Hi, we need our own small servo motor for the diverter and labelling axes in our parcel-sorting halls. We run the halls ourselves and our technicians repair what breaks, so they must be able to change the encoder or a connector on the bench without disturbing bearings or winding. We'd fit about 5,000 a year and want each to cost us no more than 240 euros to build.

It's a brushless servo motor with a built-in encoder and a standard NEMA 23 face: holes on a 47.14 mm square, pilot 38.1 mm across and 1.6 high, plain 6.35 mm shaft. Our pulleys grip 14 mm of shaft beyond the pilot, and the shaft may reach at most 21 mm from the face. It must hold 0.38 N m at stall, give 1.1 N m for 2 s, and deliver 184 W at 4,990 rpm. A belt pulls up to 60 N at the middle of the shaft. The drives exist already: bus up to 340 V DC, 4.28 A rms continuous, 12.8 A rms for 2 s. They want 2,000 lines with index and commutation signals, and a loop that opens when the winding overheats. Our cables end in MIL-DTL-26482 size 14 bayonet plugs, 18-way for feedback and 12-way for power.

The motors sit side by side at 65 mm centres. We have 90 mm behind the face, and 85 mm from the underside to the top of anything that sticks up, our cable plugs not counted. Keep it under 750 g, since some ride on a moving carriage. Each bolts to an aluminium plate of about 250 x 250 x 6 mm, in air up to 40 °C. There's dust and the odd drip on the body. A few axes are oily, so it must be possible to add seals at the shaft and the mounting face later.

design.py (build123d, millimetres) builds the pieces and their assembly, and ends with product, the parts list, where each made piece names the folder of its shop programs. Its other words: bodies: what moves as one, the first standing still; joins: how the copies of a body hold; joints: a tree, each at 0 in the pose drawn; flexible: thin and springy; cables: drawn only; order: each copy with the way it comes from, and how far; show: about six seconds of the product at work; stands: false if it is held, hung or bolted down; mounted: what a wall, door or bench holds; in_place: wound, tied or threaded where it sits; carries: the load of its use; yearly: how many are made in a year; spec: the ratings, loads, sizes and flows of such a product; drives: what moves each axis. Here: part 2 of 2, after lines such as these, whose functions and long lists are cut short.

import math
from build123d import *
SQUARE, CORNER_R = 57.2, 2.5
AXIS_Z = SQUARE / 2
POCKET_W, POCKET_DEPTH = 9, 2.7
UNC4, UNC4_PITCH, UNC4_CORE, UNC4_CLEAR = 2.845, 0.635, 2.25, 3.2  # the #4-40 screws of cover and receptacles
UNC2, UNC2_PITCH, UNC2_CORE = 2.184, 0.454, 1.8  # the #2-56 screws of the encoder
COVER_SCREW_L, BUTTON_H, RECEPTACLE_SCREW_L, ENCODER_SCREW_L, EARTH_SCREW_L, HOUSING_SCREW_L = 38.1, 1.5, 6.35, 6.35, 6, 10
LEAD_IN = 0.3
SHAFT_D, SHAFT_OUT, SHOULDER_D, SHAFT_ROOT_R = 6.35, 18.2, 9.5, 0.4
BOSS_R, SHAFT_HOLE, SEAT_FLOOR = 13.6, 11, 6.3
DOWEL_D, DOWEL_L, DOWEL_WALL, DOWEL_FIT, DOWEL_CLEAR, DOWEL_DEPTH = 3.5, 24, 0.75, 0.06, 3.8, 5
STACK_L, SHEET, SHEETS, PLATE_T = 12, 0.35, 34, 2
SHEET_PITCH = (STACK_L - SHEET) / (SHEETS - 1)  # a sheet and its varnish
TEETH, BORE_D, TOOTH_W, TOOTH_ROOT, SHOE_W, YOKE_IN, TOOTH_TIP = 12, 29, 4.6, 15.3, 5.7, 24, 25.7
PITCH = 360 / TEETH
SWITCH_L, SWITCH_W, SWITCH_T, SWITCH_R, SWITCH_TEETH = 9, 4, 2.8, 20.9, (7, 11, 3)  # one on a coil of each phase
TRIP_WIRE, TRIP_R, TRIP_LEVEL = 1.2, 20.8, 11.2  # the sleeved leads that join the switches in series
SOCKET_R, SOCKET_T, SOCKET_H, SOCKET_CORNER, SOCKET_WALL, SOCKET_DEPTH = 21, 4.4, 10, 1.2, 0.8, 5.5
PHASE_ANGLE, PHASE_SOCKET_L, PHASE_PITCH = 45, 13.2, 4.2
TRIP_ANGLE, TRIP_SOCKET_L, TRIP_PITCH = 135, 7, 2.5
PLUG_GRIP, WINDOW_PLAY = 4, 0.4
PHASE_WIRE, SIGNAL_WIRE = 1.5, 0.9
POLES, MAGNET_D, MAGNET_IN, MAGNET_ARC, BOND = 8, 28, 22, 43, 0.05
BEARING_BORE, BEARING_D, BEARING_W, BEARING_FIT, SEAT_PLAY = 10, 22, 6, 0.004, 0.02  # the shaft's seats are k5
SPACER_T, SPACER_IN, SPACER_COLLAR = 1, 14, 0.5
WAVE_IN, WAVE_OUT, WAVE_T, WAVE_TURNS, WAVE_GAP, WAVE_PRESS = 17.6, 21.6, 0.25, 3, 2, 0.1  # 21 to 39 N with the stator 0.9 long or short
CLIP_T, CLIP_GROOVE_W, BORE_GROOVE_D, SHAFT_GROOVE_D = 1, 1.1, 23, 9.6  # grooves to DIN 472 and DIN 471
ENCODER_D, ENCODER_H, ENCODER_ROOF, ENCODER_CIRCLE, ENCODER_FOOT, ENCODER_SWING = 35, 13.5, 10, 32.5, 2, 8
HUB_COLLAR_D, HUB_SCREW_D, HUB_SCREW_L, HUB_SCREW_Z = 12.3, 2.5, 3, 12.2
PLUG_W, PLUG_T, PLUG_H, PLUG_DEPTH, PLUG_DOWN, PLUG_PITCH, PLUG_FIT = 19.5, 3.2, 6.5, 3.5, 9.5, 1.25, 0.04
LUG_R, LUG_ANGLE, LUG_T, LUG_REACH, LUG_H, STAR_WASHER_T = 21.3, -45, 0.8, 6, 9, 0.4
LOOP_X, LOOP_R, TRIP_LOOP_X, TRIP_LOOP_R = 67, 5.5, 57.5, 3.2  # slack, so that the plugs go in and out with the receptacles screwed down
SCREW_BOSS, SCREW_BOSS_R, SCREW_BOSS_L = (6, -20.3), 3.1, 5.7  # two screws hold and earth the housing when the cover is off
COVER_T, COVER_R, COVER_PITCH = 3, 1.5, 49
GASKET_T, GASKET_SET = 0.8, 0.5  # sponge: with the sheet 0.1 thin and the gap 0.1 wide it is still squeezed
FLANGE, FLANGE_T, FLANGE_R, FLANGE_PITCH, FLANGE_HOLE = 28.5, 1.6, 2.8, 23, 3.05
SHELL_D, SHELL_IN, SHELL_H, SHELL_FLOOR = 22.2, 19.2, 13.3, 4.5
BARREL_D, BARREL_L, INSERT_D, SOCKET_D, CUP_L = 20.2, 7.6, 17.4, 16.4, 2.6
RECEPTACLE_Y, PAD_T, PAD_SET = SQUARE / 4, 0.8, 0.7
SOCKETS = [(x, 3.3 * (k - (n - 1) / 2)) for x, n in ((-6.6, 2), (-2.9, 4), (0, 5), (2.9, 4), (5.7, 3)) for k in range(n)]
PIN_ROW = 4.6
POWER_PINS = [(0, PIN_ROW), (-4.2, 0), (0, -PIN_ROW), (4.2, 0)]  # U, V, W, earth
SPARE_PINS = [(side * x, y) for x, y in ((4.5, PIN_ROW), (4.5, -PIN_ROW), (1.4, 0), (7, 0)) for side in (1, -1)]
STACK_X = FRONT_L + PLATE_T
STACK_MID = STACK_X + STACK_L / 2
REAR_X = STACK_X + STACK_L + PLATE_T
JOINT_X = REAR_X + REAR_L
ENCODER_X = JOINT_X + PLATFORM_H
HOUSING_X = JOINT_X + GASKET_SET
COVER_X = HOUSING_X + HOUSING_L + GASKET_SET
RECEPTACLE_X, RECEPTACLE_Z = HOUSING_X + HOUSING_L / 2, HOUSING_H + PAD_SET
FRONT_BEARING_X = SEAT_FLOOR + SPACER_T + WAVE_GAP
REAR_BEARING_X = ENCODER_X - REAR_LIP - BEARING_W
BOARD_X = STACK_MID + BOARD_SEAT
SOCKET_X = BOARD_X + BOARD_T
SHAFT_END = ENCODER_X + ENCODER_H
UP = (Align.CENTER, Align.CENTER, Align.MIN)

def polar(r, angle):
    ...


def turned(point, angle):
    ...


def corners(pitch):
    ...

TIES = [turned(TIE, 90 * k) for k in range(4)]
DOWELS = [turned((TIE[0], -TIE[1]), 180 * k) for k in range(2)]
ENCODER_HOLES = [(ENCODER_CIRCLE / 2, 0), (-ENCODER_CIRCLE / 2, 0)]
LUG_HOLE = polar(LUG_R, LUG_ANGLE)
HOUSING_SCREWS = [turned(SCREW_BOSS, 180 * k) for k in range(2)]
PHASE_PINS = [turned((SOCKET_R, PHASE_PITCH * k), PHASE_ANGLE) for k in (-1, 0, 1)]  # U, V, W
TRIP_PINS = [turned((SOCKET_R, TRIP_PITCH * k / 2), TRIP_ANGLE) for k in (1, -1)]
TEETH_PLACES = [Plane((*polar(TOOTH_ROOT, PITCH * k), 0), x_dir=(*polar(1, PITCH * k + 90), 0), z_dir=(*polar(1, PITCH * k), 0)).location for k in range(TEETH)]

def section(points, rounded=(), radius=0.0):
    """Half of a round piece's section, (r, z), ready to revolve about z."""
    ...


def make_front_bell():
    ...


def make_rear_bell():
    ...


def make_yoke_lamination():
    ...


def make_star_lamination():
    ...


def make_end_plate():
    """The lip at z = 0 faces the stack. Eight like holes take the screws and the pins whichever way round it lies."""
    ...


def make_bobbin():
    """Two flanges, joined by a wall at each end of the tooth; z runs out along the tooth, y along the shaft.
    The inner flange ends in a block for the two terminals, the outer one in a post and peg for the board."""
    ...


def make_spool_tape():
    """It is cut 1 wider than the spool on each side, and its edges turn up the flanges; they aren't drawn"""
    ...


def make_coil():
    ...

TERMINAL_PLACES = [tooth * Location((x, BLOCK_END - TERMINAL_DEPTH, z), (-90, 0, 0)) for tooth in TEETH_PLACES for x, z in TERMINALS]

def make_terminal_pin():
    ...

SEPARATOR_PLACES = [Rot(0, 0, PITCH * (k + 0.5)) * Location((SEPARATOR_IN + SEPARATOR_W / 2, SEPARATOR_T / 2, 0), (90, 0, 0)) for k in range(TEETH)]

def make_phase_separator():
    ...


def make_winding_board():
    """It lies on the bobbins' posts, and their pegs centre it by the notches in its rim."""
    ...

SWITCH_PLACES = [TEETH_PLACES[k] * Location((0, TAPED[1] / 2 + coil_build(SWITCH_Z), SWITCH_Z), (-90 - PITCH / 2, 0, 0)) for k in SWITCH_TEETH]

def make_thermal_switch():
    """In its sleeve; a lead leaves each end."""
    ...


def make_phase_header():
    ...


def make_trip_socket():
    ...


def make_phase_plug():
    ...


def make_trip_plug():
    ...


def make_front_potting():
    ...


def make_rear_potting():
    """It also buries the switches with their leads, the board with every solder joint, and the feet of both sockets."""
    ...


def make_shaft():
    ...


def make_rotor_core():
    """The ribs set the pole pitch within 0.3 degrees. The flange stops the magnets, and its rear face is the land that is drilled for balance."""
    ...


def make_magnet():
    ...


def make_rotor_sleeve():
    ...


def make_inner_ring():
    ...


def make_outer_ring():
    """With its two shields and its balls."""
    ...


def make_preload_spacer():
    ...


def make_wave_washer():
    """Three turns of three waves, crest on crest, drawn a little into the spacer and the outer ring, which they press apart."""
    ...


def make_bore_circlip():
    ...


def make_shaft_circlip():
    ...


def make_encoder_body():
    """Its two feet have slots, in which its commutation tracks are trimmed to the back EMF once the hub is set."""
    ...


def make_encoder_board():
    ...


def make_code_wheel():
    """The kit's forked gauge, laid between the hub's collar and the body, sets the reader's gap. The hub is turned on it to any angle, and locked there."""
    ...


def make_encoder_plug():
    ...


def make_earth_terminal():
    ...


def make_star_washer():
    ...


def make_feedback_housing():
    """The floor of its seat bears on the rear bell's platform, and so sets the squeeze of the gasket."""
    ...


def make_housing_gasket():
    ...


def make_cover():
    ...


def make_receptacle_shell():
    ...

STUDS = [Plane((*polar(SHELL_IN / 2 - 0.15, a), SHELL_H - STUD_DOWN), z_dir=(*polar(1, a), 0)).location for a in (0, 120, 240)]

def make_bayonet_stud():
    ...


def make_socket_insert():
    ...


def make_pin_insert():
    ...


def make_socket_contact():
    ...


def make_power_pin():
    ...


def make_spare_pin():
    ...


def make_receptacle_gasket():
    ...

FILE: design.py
# ---------------------------------------------------------------- screws and dowels
def shank_points(d, length):
    return [(0, -length), (0.38 * d, -length), (d / 2, 0.12 * d - length), (d / 2, 0)]


def domed_screw(d, length, head_d, rim, head_h, flat_d):
    with BuildPart() as screw:
        with BuildSketch(Plane.XZ):
            with BuildLine():
                Polyline((flat_d / 2, head_h), (0, head_h), *shank_points(d, length), (head_d / 2, 0), (head_d / 2, rim))
                SagittaArc((head_d / 2, rim), (flat_d / 2, head_h), -0.07 * d)
            make_face()
        revolve(axis=Axis.Z)
    return screw.part


def pan_screw(d, length, head_d, head_h):
    """Pan head with a cross recess."""
    with BuildPart() as screw:
        add(domed_screw(d, length, head_d, 0.45 * head_h, head_h, 0.45 * head_d))
        for plane in (Plane.XZ, Plane.YZ):
            with BuildSketch(plane):
                Polygon((-0.5 * d, head_h), (-0.15 * d, 0.3 * head_h), (0.15 * d, 0.3 * head_h), (0.5 * d, head_h), align=None)
            extrude(amount=0.12 * d, both=True, mode=Mode.SUBTRACT)
    return screw.part


def make_tie_screw():
    return pan_screw(3, 35, 5.6, 2.4)


def make_earth_screw():
    return pan_screw(3, EARTH_SCREW_L, 5.6, 2.4)


def make_housing_screw():
    return pan_screw(3, HOUSING_SCREW_L, 5.6, 2.4)


def make_hub_screw():
    with BuildPart() as screw:
        revolve(section([*shank_points(HUB_SCREW_D, HUB_SCREW_L), (0, 0)]), Axis.Z)
        with BuildSketch():
            RegularPolygon(0.65, 6, major_radius=False)
        extrude(amount=-1.2, mode=Mode.SUBTRACT)
    return screw.part


def make_encoder_screw():
    return pan_screw(UNC2, ENCODER_SCREW_L, 4.2, 1.6)


def make_cover_screw():
    """ASME B18.3 button head. The O-ring in the groove under its head isn't drawn"""
    with BuildPart() as screw:
        add(domed_screw(UNC4, COVER_SCREW_L, 5.4, 0.4, BUTTON_H, 2.1))
        with BuildSketch(Plane.XY.offset(BUTTON_H)):
            RegularPolygon(0.8, 6, major_radius=False)
        extrude(amount=-1.1, mode=Mode.SUBTRACT)
    return screw.part


def make_receptacle_screw():
    """ASME B18.3 socket cap screw, with a knurled head."""
    with BuildPart() as screw:
        revolve(section([*shank_points(UNC4, RECEPTACLE_SCREW_L), (2.3, 0), (2.3, 2.5), (2, 2.8), (0, 2.8)]), Axis.Z)
        with BuildSketch(Plane.XY.offset(2.8)):
            RegularPolygon(1.2, 6, major_radius=False)
        extrude(amount=-1.5, mode=Mode.SUBTRACT)
        with BuildSketch():
            with PolarLocations(2.3, 30):
                Rectangle(0.14, 0.14, rotation=45)
        extrude(amount=1.6, mode=Mode.SUBTRACT)
    return screw.part


def make_dowel():
    """A slotted spring pin, drawn a little into its holes: it bites the bare cut edge of every yoke sheet, and so earths the stack."""
    with BuildPart() as dowel:
        Cylinder((DOWEL_D + DOWEL_FIT) / 2, DOWEL_L, align=UP)
        chamfer(dowel.edges().filter_by(GeomType.CIRCLE), LEAD_IN)
        Hole(DOWEL_D / 2 - DOWEL_WALL)
        Box(DOWEL_D, 0.2, DOWEL_L, align=(Align.MIN, Align.CENTER, Align.MIN), mode=Mode.SUBTRACT)
    return dowel.part


# ---------------------------------------------------------------- places
def at(x, point=(0, 0), turn=0):
    """On the motor's axis, x behind the mounting face, or beside it at a point of the section."""
    return Plane.YZ.location * Location((point[0], point[1] + AXIS_Z, x), (0, 0, turn))


def on_board(angle, z=0):
    """Where a socket stands on the winding board."""
    return at(SOCKET_X + z, polar(SOCKET_R, angle), angle)


def on_top(y, point=(0, 0), z=0):
    """On the receptacle that stands at y, z above its flange's underside."""
    return Location((RECEPTACLE_X + point[0], y + point[1], RECEPTACLE_Z + z))


FEEDBACK_Y, POWER_Y = -RECEPTACLE_Y, RECEPTACLE_Y
GASKET_SINK = (GASKET_T - GASKET_SET) / 2

if __name__ == "__main__":
    yoke, star, plate, dowel = make_yoke_lamination(), make_star_lamination(), make_end_plate(), make_dowel()
    bobbin, tape, coil, magnet = make_bobbin(), make_spool_tape(), make_coil(), make_magnet()
    inner_ring, outer_ring, gasket, pad = make_inner_ring(), make_outer_ring(), make_housing_gasket(), make_receptacle_gasket()
    shell, stud, socket, power_pin, spare_pin = make_receptacle_shell(), make_bayonet_stud(), make_socket_contact(), make_power_pin(), make_spare_pin()
    tie_screw, cover_screw, receptacle_screw, encoder_screw = make_tie_screw(), make_cover_screw(), make_receptacle_screw(), make_encoder_screw()
    terminal, separator, switch = make_terminal_pin(), make_phase_separator(), make_thermal_switch()
    star_washer, housing_screw = make_star_washer(), make_housing_screw()
    assembly = Compound(children=[
        at(REAR_X) * make_rear_bell(),  # Rear bell-1
        at(0) * make_front_bell(),  # Front bell-1
        *[place * plate for place in (at(STACK_X) * Rot(180, 0, 0), at(STACK_X + STACK_L))],  # End plate
        *[at(STACK_X + SHEET_PITCH * k) * yoke for k in range(SHEETS)],  # Yoke lamination
        *[at(STACK_X + SHEET_PITCH * k) * star for k in range(SHEETS)],  # Star lamination
        *[at(STACK_MID - DOWEL_L / 2, p) * dowel for p in DOWELS],  # Dowel
        *[at(STACK_MID) * place * bobbin for place in TEETH_PLACES],  # Bobbin
        *[at(STACK_MID) * place * tape for place in TEETH_PLACES],  # Spool tape
        *[at(STACK_MID) * place * coil for place in TEETH_PLACES],  # Coil
        *[at(STACK_MID) * place * terminal for place in TERMINAL_PLACES],  # Terminal pin
        *[at(STACK_MID) * place * separator for place in SEPARATOR_PLACES],  # Phase separator
        *[at(STACK_MID) * place * switch for place in SWITCH_PLACES],  # Thermal switch
        at(BOARD_X) * make_winding_board(),  # Winding board-1
        on_board(PHASE_ANGLE) * make_phase_header(),  # Phase header-1
        on_board(TRIP_ANGLE) * make_trip_socket(),  # Trip socket-1
        at(STACK_MID) * make_front_potting(),  # Front potting-1
        at(STACK_MID) * make_rear_potting(),  # Rear potting-1
        on_board(PHASE_ANGLE, SOCKET_H) * make_phase_plug(),  # Phase plug-1
        on_board(TRIP_ANGLE, SOCKET_H) * make_trip_plug(),  # Trip plug-1
        *[at(POCKET_DEPTH, p) * Rot(180, 0, 25) * tie_screw for p in TIES],  # Tie screw
        at(0) * make_shaft(),  # Shaft-1
        at(STACK_X) * make_rotor_core(),  # Rotor core-1
        *[at(STACK_X, turn=360 / POLES * k) * magnet for k in range(POLES)],  # Magnet
        at(STACK_X) * make_rotor_sleeve(),  # Rotor sleeve-1
        *[at(x) * inner_ring for x in (FRONT_BEARING_X, REAR_BEARING_X)],  # Bearing inner ring
        *[at(x) * outer_ring for x in (FRONT_BEARING_X, REAR_BEARING_X)],  # Bearing outer ring
        at(SEAT_FLOOR) * make_preload_spacer(),  # Preload spacer-1
        at(SEAT_FLOOR + SPACER_T - WAVE_PRESS) * make_wave_washer(),  # Wave washer-1
        at(REAR_BEARING_X - CLIP_T) * make_bore_circlip(),  # Bore circlip-1
        at(REAR_BEARING_X + BEARING_W) * make_shaft_circlip(),  # Shaft circlip-1
        at(ENCODER_X) * make_encoder_body(),  # Encoder body-1
        at(ENCODER_X) * make_encoder_board(),  # Encoder board-1
        at(ENCODER_X) * make_code_wheel(),  # Code wheel-1
        at(ENCODER_X + HUB_SCREW_Z, (0, SHAFT_D / 2 + HUB_SCREW_L)) * Rot(-90, 0, 0) * make_hub_screw(),  # Hub screw-1
        *[at(ENCODER_X + ENCODER_FOOT, p) * encoder_screw for p in ENCODER_HOLES],  # Encoder screw
        at(SHAFT_END - PLUG_DEPTH, (0, -PLUG_DOWN)) * make_encoder_plug(),  # Encoder plug-1
        at(ENCODER_X, LUG_HOLE, LUG_ANGLE) * make_earth_terminal(),  # Earth terminal-1
        at(ENCODER_X + LUG_T, LUG_HOLE) * star_washer,  # Star washer-1
        at(ENCODER_X + LUG_T + STAR_WASHER_T, LUG_HOLE) * make_earth_screw(),  # Earth screw-1
        at(HOUSING_X) * make_feedback_housing(),  # Feedback housing-1
        *[at(HOUSING_X + SCREW_BOSS_L, p) * star_washer for p in HOUSING_SCREWS],  # Housing washer
        *[at(HOUSING_X + SCREW_BOSS_L + STAR_WASHER_T, p) * housing_screw for p in HOUSING_SCREWS],  # Housing screw
        *[at(x - GASKET_SINK) * gasket for x in (JOINT_X, COVER_X - GASKET_SET)],  # Housing gasket
        at(COVER_X) * make_cover(),  # Cover-1
        *[at(COVER_X + COVER_T, p) * cover_screw for p in corners(COVER_PITCH)],  # Cover screw
        *[on_top(y, z=-(PAD_T + PAD_SET) / 2) * pad for y in (FEEDBACK_Y, POWER_Y)],  # Receptacle gasket
        on_top(FEEDBACK_Y) * shell,  # Feedback shell-1
        on_top(FEEDBACK_Y) * make_socket_insert(),  # Socket insert-1
        *[on_top(FEEDBACK_Y, p) * socket for p in SOCKETS],  # Socket contact
        *[on_top(FEEDBACK_Y) * place * stud for place in STUDS],  # Feedback stud
        on_top(POWER_Y) * shell,  # Power shell-1
        on_top(POWER_Y) * make_pin_insert(),  # Pin insert-1
        *[on_top(POWER_Y, p) * power_pin for p in POWER_PINS],  # Power pin
        *[on_top(POWER_Y, p) * spare_pin for p in SPARE_PINS],  # Spare pin
        *[on_top(POWER_Y) * place * stud for place in STUDS],  # Power stud
        *[on_top(y, p, FLANGE_T) * receptacle_screw for y in (FEEDBACK_Y, POWER_Y) for p in corners(FLANGE_PITCH)],  # Receptacle screw
    ])


# ---------------------------------------------------------------- the product
FRONT, BACK, TOP, FLOOR = [-1, 0, 0], [1, 0, 0], [0, 0, 1], [0, 0, -1]


def copies(name, count):
    return [f"{name}-{k + 1}" for k in range(count)]


def spot(x, point, way):
    return ["frame", [x, point[0], AXIS_Z + point[1]], way]


def cup(y, point, way=TOP):
    """Where a wire enters a contact's solder cup."""
    return ["frame", [RECEPTACLE_X + point[0], y + point[1], RECEPTACLE_Z - BARREL_L - CUP_L], way]


def screw(name, d, pitch, length, finish):
    return {"bought": name, "material": "steel", "finish": finish, "threads": [{"male": True, "d": d, "pitch": pitch, "from": [0, 0, 0], "to": [0, 0, -length]}]}


def put(*names, way, travel):
    return {"put": list(names), "from": way, "travel": travel}


YOKES, STARS, MAGNETS = copies("Yoke lamination", SHEETS), copies("Star lamination", SHEETS), copies("Magnet", POLES)
BOBBINS, TAPES, COILS, PINS = copies("Bobbin", TEETH), copies("Spool tape", TEETH), copies("Coil", TEETH), copies("Terminal pin", 2 * TEETH)
SEPARATORS, SWITCHES = copies("Phase separator", TEETH), copies("Thermal switch", len(SWITCH_TEETH))
ENCODER_KIT = "optical kit encoder 2000 lines with index and 8-pole commutation, 6.35 bore, set screw hub with gap gauge, 5 V 17 mA"
RESIN = "filled epoxy potting resin, class H, 1 W/mK, 20 kV/mm"
FEEDBACK_RECEPTACLE = "bayonet receptacle PT02E-14-18S, 18 sockets 7.5 A 600 V"
POWER_RECEPTACLE = "bayonet receptacle PT02E-14-12P, 4 pins 13 A and 8 pins 7.5 A, 600 V"
EARTH_SCREW = "pan head screw M3 x 6 with captive toothed washer, DIN 6900"
HOUSING_SCREW = "pan head screw M3 x 10 with captive toothed washer, DIN 6900"
LEADS_X = SOCKET_X + SOCKET_H + PLUG_GRIP
PLUG_X = SHAFT_END - PLUG_DEPTH + PLUG_H
ENCODER_SOCKETS = sorted(SOCKETS[7:], key=lambda p: p[1])


def lead(d, colour, *through):
    return {"d": d, "finish": f"{colour} plastic", "through": list(through)}


def phase_lead(plug, pin, colour):
    """From the phase plug, past its pin, once round a loop behind the encoder, and up to the pin."""
    y, up = POWER_Y + pin[1], plug[1]
    lane = y + PIN_ROW / 2
    loop = [spot(LOOP_X, (lane, up), BACK), spot(LOOP_X + LOOP_R, (lane, up - LOOP_R), FLOOR), spot(LOOP_X, (lane, up - 2 * LOOP_R), FRONT), spot(LOOP_X - LOOP_R, (y, up - LOOP_R), TOP)]
    return lead(PHASE_WIRE, colour, spot(LEADS_X, plug, BACK), spot(SHAFT_END, (lane, up), BACK), *loop, cup(POWER_Y, pin))


def earth_lead():
    """Down between the loops of V and W, to the barrel of the ring terminal."""
    barrel = turned((LUG_R, LUG_REACH), LUG_ANGLE)
    down = [spot(LOOP_X + 1, (POWER_Y, z), FLOOR) for z in (14, 0)]
    return lead(PHASE_WIRE, "green", cup(POWER_Y, POWER_PINS[3], FLOOR), *down, spot(ENCODER_X + LUG_H, barrel, FRONT))


def switch_link(k):
    """Round the end turns, inside the resin: from the trip socket through the three switches and back to it."""
    def on_ring(angle):
        return spot(STACK_MID + TRIP_LEVEL, polar(TRIP_R, angle), [0, *polar(1, angle + 90)])

    stations = [TRIP_ANGLE, *[TRIP_ANGLE + (PITCH * tooth - TRIP_ANGLE) % 360 for tooth in SWITCH_TEETH], TRIP_ANGLE + 360]
    clear = math.degrees(math.asin(SWITCH_L / 2 / TRIP_R))
    first, last = stations[k] + clear, stations[k + 1] - clear
    steps = math.ceil((last - first) / 20)
    rise = [spot(SOCKET_X, TRIP_PINS[0], FRONT), spot(BOARD_X, TRIP_PINS[0], FRONT)] if k == 0 else []
    fall = [spot(BOARD_X, TRIP_PINS[1], BACK), spot(SOCKET_X, TRIP_PINS[1], BACK)] if k == len(SWITCH_TEETH) else []
    return lead(TRIP_WIRE, "yellow", *rise, *[on_ring(first + (last - first) * i / steps) for i in range(steps + 1)], *fall)


def trip_lead(k):
    """From the trip plug once round a small loop, and up to its socket."""
    (y, up), socket_at = TRIP_PINS[k], SOCKETS[2 + k]
    aside = y - 3.5
    loop = [spot(TRIP_LOOP_X, (y, up), BACK), spot(TRIP_LOOP_X + TRIP_LOOP_R, (y, up - TRIP_LOOP_R), FLOOR),
            spot(TRIP_LOOP_X, ((y + aside) / 2, up - 2 * TRIP_LOOP_R), FRONT), spot(TRIP_LOOP_X - TRIP_LOOP_R, (aside, up - TRIP_LOOP_R), TOP)]
    return lead(SIGNAL_WIRE, "yellow", spot(LEADS_X, (y, up), BACK), *loop, cup(FEEDBACK_Y, socket_at))


def encoder_lead(k, colour):
    y, socket_at = PLUG_PITCH * (k - 7), ENCODER_SOCKETS[k]
    return lead(SIGNAL_WIRE, colour, spot(PLUG_X, (y, -PLUG_DOWN), BACK), spot(PLUG_X + 5 + socket_at[0] / 2, (y, 6 - PLUG_DOWN), TOP), cup(FEEDBACK_Y, socket_at))


product = {
    "name": "NEMA 23 brushless servo motor",
    "yearly": 5000,
    "pieces": {
        # bells and stator are painted as one body; face, pilot, seats and earth points are masked and stay bare
        "Rear bell": {"folder": "rear_bell", "material": "aluminium A380", "finish": "#2b292c paint", "inside": "aluminium"},
        "Front bell": {"folder": "front_bell", "material": "aluminium A380", "finish": "#2b292c paint", "inside": "aluminium"},
        "End plate": {"folder": "end_plate", "material": "aluminium 5052-H32", "finish": "#2b292c paint"},
        # both laminations are coated with an insulating bonding varnish
        "Yoke lamination": {"folder": "yoke_lamination", "material": "electrical steel M270-35A", "finish": "#2b292c paint"},
        "Star lamination": {"folder": "star_lamination", "material": "electrical steel M270-35A", "finish": "steel"},
        "Bobbin": {"folder": "bobbin", "material": "PPS-GF40", "finish": "#b9a27c plastic"},
        "Winding board": {"folder": "winding_board", "material": "FR4", "finish": "green plastic"},
        "Phase separator": {"folder": "phase_separator", "material": "PET", "finish": "white plastic"},
        "Shaft": {"folder": "shaft", "material": "stainless steel 303", "finish": "stainless steel"},
        "Rotor core": {"folder": "rotor_core", "material": "sintered steel", "finish": "steel"},
        "Rotor sleeve": {"folder": "rotor_sleeve", "material": "stainless steel 304", "finish": "stainless steel"},
        "Preload spacer": {"folder": "preload_spacer", "material": "PA6-GF30", "finish": "#e8e2cf plastic"},
        "Feedback housing": {"folder": "feedback_housing", "material": "aluminium 6063-T6", "finish": "#2e2a2e paint"},
        "Housing gasket": {"folder": "housing_gasket", "material": "foam", "finish": "black rubber"},
        "Cover": {"folder": "cover", "material": "aluminium A380", "finish": "#f7c400 paint"},
        # only the wire is bought: it is wound on the bobbin, and drawn as one solid
        "Coil": {"bought": "enamelled copper winding wire 0.56 grade 2, class 200, 40 turns", "material": "copper", "finish": "copper", "grams": 4.1},
        "Spool tape": {"bought": "adhesive polyimide film tape 0.06 x 9, class H, 7 kV a layer", "finish": "#c8791e plastic", "grams": 0.08},
        "Terminal pin": {"bought": "tinned coil former terminal pin 0.8 x 6, knurled", "material": "phosphor bronze", "finish": "tin", "grams": 0.03},
        # one vacuum pour between two cups, on a mandrel in the bore; the resin that fills the slots and the coils isn't drawn
        "Front potting": {"bought": RESIN, "material": "resin", "finish": "#7a3b22 plastic", "grams": 7},
        "Rear potting": {"bought": RESIN, "material": "resin", "finish": "#7a3b22 plastic", "grams": 14},
        "Phase header": {"bought": "keyed shrouded header, 3 way, 4.2 pitch, 13 A 600 V, 175 C", "material": "PPS-GF40", "finish": "black plastic", "grams": 1},
        "Phase plug": {"bought": "keyed crimp plug with friction lock, 3 way, 4.2 pitch, 13 A 600 V, 175 C", "material": "PPS-GF40", "finish": "black plastic", "grams": 0.9},
        "Trip socket": {"bought": "keyed crimp socket with closed back, 2 way, 2.5 pitch, 3 A, 175 C", "material": "PPS-GF40", "finish": "white plastic", "grams": 0.4},
        "Trip plug": {"bought": "keyed crimp plug with friction lock, 2 way, 2.5 pitch, 3 A, 175 C", "material": "PPS-GF40", "finish": "white plastic", "grams": 0.4},
        # sintered NdFeB, four with north outward and four with south, in turn
        "Magnet": {"bought": "arc magnet NdFeB N48SH 28 x 22 x 12, 43 degrees, chamfered", "material": "steel", "finish": "nickel", "grams": 2.5},
        "Thermal switch": {"bought": "bimetal thermal switch with reinforced insulation, case and leads sleeved for 4 kV AC, opens at 130 C, 250 V 2 A", "finish": "white plastic", "grams": 0.5},
        # 6900-2Z, with clearance C3 on the k5 seats; the balls and shields are drawn with the outer ring
        "Bearing inner ring": {"bought": "BEARING 6900"},
        "Bearing outer ring": {"bought": "BEARING 6900"},
        "Wave washer": {"bought": "crest-to-crest wave spring washer 17.6 x 21.6, 3 turns of 0.25, free height 5, 30 N at 2", "material": "spring steel", "finish": "blackened steel", "grams": 0.7, "flexible": True},
        "Bore circlip": {"bought": "circlip DIN 472 22 x 1", "material": "spring steel", "finish": "blackened steel", "grams": 1, "flexible": True},
        "Shaft circlip": {"bought": "circlip DIN 471 10 x 1", "material": "spring steel", "finish": "blackened steel", "grams": 0.4, "flexible": True},
        "Dowel": {"bought": f"slotted spring pin ISO 8752 {DOWEL_D} x {DOWEL_L}", "material": "spring steel", "finish": "steel", "grams": 1.2},
        "Encoder body": {"bought": ENCODER_KIT, "material": "PBT-GF30", "finish": "black plastic", "grams": 11},
        "Encoder board": {"bought": ENCODER_KIT, "material": "FR4", "finish": "green plastic", "grams": 2},
        "Code wheel": {"bought": ENCODER_KIT, "material": "aluminium", "finish": "aluminium", "grams": 2.5,
                       "threads": [{"male": False, "d": HUB_SCREW_D, "pitch": 0.45, "from": [0, HUB_COLLAR_D / 2, HUB_SCREW_Z], "to": [0, SHAFT_D / 2, HUB_SCREW_Z]}]},
        "Hub screw": {"bought": f"ISO4026 M{HUB_SCREW_D}x{HUB_SCREW_L}", "finish": "blackened steel"},  # with a locking patch
        "Encoder plug": {"bought": "keyed crimp plug with friction lock, 15 way, 1.25 pitch, 1 A", "material": "PA6", "finish": "white plastic", "grams": 0.5},
        "Earth terminal": {"bought": "ring terminal M3, 90 degrees, for 0.75 mm2", "material": "copper", "finish": "tin", "grams": 0.6},
        "Star washer": {"bought": EARTH_SCREW, "material": "spring steel", "finish": "zinc steel"},
        "Housing washer": {"bought": HOUSING_SCREW, "material": "spring steel", "finish": "zinc steel"},
        "Receptacle gasket": {"bought": "flange gasket for shell size 14, 0.8 thick", "material": "rubber CR", "finish": "black rubber", "grams": 0.4},
        "Feedback shell": {"bought": FEEDBACK_RECEPTACLE, "material": "aluminium", "finish": "nickel", "grams": 7},
        "Socket insert": {"bought": FEEDBACK_RECEPTACLE, "material": "bakelite", "finish": "black plastic", "grams": 5},
        "Socket contact": {"bought": FEEDBACK_RECEPTACLE, "material": "brass", "finish": "gold", "grams": 0.3},
        "Feedback stud": {"bought": FEEDBACK_RECEPTACLE, "material": "stainless steel", "finish": "blackened steel", "grams": 0.1},
        "Power shell": {"bought": POWER_RECEPTACLE, "material": "aluminium", "finish": "nickel", "grams": 7},

        "Pin insert": {"bought": POWER_RECEPTACLE, "material": "bakelite", "finish": "black plastic", "grams": 3.5},
        "Power pin": {"bought": POWER_RECEPTACLE, "material": "brass", "finish": "gold", "grams": 0.6},
        "Spare pin": {"bought": POWER_RECEPTACLE, "material": "brass", "finish": "gold", "grams": 0.3},
        "Power stud": {"bought": POWER_RECEPTACLE, "material": "stainless steel", "finish": "blackened steel", "grams": 0.1},
        "Tie screw": {"bought": "ISO7045 M3x35", "finish": "zinc steel"},  # with a locking patch
        "Earth screw": screw(EARTH_SCREW, 3, 0.5, EARTH_SCREW_L, "zinc steel"),
        "Housing screw": screw(HOUSING_SCREW, 3, 0.5, HOUSING_SCREW_L, "zinc steel"),
        "Encoder screw": screw("pan head screw #2-56 x 1/4 with locking patch", UNC2, UNC2_PITCH, ENCODER_SCREW_L, "zinc steel"),
        # the upper two pass the receptacles' ports, so they seal at both ends
        "Cover screw": screw("self-sealing button head socket screw #4-40 x 1 1/2 with sealing and locking patch", UNC4, UNC4_PITCH, COVER_SCREW_L, "blackened steel"),
        "Receptacle screw": screw("socket cap screw #4-40 x 1/4 with locking patch", UNC4, UNC4_PITCH, RECEPTACLE_SCREW_L, "blackened steel"),
    },
    "bodies": {
        "frame": ["Rear bell-1"],
        "rotor": ["Shaft-1", "Rotor core-1", *MAGNETS, "Rotor sleeve-1", *copies("Bearing inner ring", 2), "Shaft circlip-1", "Code wheel-1", "Hub screw-1"],
    },
    "joins": [
        *[[a, b, "glue"] for stack in (YOKES, STARS) for a, b in zip(stack, stack[1:])],  # bonding varnish, baked under load
        *[[a, b, "press"] for a, b in zip(STARS, YOKES)],
        *[[pin, plate, "press"] for pin in copies("Dowel", 2) for plate in (*copies("End plate", 2), *YOKES)],
        *[[a, b, "linked"] for wound in (TAPES, COILS) for a, b in zip(wound, BOBBINS)],
        *[[pin, BOBBINS[k // 2], "press"] for k, pin in enumerate(PINS)],
        *[[pin, other, "solder"] for k, pin in enumerate(PINS) for other in (COILS[k // 2], "Winding board-1")],
        ["Phase header-1", "Winding board-1", "solder"],
        *[[switch, COILS[k], "glue"] for switch, k in zip(SWITCHES, SWITCH_TEETH)],
        ["Trip socket-1", "Winding board-1", "glue"],
        *[["Front potting-1", a, "glue"] for a in (STARS[0], *BOBBINS, *SEPARATORS)],
        *[["Rear potting-1", a, "glue"] for a in (STARS[-1], "Winding board-1", "Trip socket-1")],
        ["Rotor core-1", "Shaft-1", "press"],
        *[[a, "Rotor core-1", "glue"] for a in MAGNETS],
        *[["Rotor sleeve-1", a, "glue"] for a in MAGNETS],
        *[[a, "Shaft-1", "press"] for a in copies("Bearing inner ring", 2)],
        ["Bearing outer ring-2", "Rear bell-1", "glue"],  # retaining compound: the circlip alone leaves more end play than the encoder allows
        ["Shaft circlip-1", "Shaft-1", "snap"], ["Bore circlip-1", "Rear bell-1", "snap"],
        ["Encoder plug-1", "Encoder body-1", "press"], ["Phase plug-1", "Phase header-1", "press"], ["Trip plug-1", "Trip socket-1", "press"],
        *[[stud, f"{side} shell-1", "press"] for side in ("Feedback", "Power") for stud in copies(f"{side} stud", 3)],  # riveted in as sold
    ],
    "joints": [{"name": "shaft", "type": "hinge", "on": "frame", "moves": "rotor", "at": [STACK_MID, 0, AXIS_Z], "axis": FRONT}],
    "drives": [{"joint": "shaft", "by": ["Coil-1", "Magnet-1"], "rated": 0.38, "peak": 1.1, "speed": 4990 * 6, "brake": False}],
    # Supply, all from the outside drive, which also holds the current limit, the I2t limit, the overheat trip and the stop circuit:
    #   three phases switched from a bus of 340 V DC at most, 4.28 A rms, and 12.8 A rms for 2 s: three large pins, three 0.75 mm2 leads, keyed plug, header,
    #     winding board, coils; U, V, W are the same at pin, plug and board, and turn the shaft clockwise seen from its end (IEC 60034-8)
    #   protective earth: the fourth large pin, 0.75 mm2 lead, ring terminal on the rear bell; bare faces under the tie screws' load carry it to the end plates
    #     and the front bell, the spring pins to every yoke sheet, the tooth tips to the star, two screws with toothed washers to the housing,
    #     bare lands to the cover, and their screws to the receptacles' shells
    #   encoder, 5 V 17 mA: +5 V, 0 V, A, /A, B, /B, Z, /Z, U, V, W: eleven sockets, eleven 0.14 mm2 leads, keyed plug
    #   24 V 10 mA loop of the drive's trip input: two sockets, two 0.14 mm2 leads, keyed plug, trip socket, three thermal switches in series; it touches no copper of the board
    # All leads are PTFE, 600 V. Both receptacles are wired on the bench, and their plugs pass the ports; the sleeves on the cups aren't drawn
    "cables": [
        *map(phase_lead, PHASE_PINS, POWER_PINS, ("red", "white", "black")), earth_lead(), trip_lead(0), trip_lead(1), *[switch_link(k) for k in range(len(SWITCH_TEETH) + 1)],
        *[encoder_lead(k, colour) for k, colour in enumerate(("red", "black", "white", "yellow", "#20b2c8", "blue", "orange", "brown", "grey", "purple", "pink"))],
    ],
    "order": [
        {"put": ["Rear bell-1"]},
        put("Bearing outer ring-2", "Bearing inner ring-2", way=FRONT, travel=20),
        put("Bore circlip-1", way=FRONT, travel=15),
        {"group": "rotor", "steps": [
            {"put": ["Shaft-1"]},
            put("Rotor core-1", way=FRONT, travel=55),
            *[put(name, way=[0, *polar(1, 360 / POLES * k + MAGNET_ARC / 2)], travel=8) for k, name in enumerate(MAGNETS)],
            # then balanced to G2.5 (0.5 g mm) by drilling the core's flange; the holes differ from rotor to rotor and aren't drawn
            put("Rotor sleeve-1", way=FRONT, travel=50),
            put("Bearing inner ring-1", "Bearing outer ring-1", way=FRONT, travel=35)]},
        # in plain view, with no stator round it; a tube through the bell's hole backs the inner ring, so that no force passes the balls
        put("@rotor", way=FRONT, travel=40),
        put("Shaft circlip-1", way=BACK, travel=20),
        {"group": "stator", "steps": [
            {"put": ["End plate-1"]},
            {"group": "yoke", "steps": [{"put": [YOKES[0]]}, *[put(sheet, way=BACK, travel=3) for sheet in YOKES[1:]]]},
            put("@yoke", way=BACK, travel=5),
            put(*copies("Dowel", 2), way=BACK, travel=25),
            {"group": "wound star", "steps": [
                {"put": [STARS[0]]},
                *[put(sheet, way=BACK, travel=3) for sheet in STARS[1:]],
                *[step for k in range(TEETH) for step in (
                    {"group": f"pole {k + 1}", "steps": [{"put": [BOBBINS[k]]}, put(*PINS[2 * k:2 * k + 2], way=BACK, travel=8),
                                                        *[{"put": [name], "in_place": "wound"} for name in (TAPES[k], COILS[k])]]},
                    put(f"@pole {k + 1}", way=[0, *polar(1, PITCH * k)], travel=13))]]},
            put("@wound star", way=BACK, travel=30),  # it drops into the heated yoke, led by the bobbins' rounded ends, down to the end plate's lip
            put("End plate-2", way=BACK, travel=15),
            put(*SEPARATORS, way=BACK, travel=28),
            put(*SWITCHES, way=BACK, travel=10),
            {"group": "board", "steps": [{"put": ["Winding board-1"]}, put("Phase header-1", "Trip socket-1", way=BACK, travel=5)]},
            put("@board", way=BACK, travel=10),
            {"put": ["Front potting-1"], "in_place": "poured"},
            {"put": ["Rear potting-1"], "in_place": "poured"}]},
        # it slides on two guide rods in the tie screws' threads, which keep its bore off the magnets
        put("@stator", way=FRONT, travel=70),
        {"group": "front end", "steps": [
            {"put": ["Front bell-1"]},
            put("Preload spacer-1", way=BACK, travel=15),
            put("Wave washer-1", way=BACK, travel=15)]},
        put("@front end", way=FRONT, travel=40),
        put(*copies("Tie screw", 4), way=FRONT, travel=40),
        put("Encoder body-1", "Encoder board-1", "Code wheel-1", way=BACK, travel=20),
        put(*copies("Encoder screw", 2), way=BACK, travel=20),
        # phasing: DC from U to V pulls the rotor onto a pole; the hub is turned on its gauge until track U switches, and locked; the gauge is drawn out, and the slots trim the rest on the back EMF
        put("Hub screw-1", way=TOP, travel=8),
        put("Housing gasket-1", way=BACK, travel=20),
        put("Feedback housing-1", way=BACK, travel=20),
        *[put(f"Housing screw-{k}", f"Housing washer-{k}", way=BACK, travel=35) for k in (1, 2)],
        *[put(name, way=TOP, travel=5) for name in copies("Receptacle gasket", 2)],
        put("Feedback shell-1", "Socket insert-1", *copies("Socket contact", len(SOCKETS)), *copies("Feedback stud", 3), way=TOP, travel=15),
        put("Power shell-1", "Pin insert-1", *copies("Power pin", len(POWER_PINS)), *copies("Spare pin", len(SPARE_PINS)), *copies("Power stud", 3), way=TOP, travel=15),
        put(*copies("Receptacle screw", 8), way=TOP, travel=20),
        put("Earth terminal-1", way=BACK, travel=38),
        put("Earth screw-1", "Star washer-1", way=BACK, travel=38),
        put("Phase plug-1", "Trip plug-1", "Encoder plug-1", way=BACK, travel=35),
        put("Housing gasket-2", way=BACK, travel=5),
        put("Cover-1", way=BACK, travel=8),
        put(*copies("Cover screw", 4), way=BACK, travel=45),
    ],
    "show": [{"move": {"shaft": 90}, "seconds": 0.8}, {"move": {"shaft": 270}, "seconds": 0.8}, {"move": {"shaft": -180}, "seconds": 1.2}, {"move": {"shaft": 1440}, "seconds": 3.2, "steady": True}],
    "carries": [{"on": ["Shaft-1"], "newtons": 60}],
    "stands": False, "mounted": ["Front bell-1"],  # at work it is bolted by its mounting face
    "spec": {
        "size": [SHAFT_OUT + COVER_X + COVER_T + BUTTON_H, SQUARE, RECEPTACLE_Z + SHELL_H],
        "grams": 655,
        "mates": [["Front bell-1", "NEMA 23"]],
        "volts": 340, "watts": 184,
        "loads": [{"joint": "shaft", "newton_metres": 1.1}],
    },
}
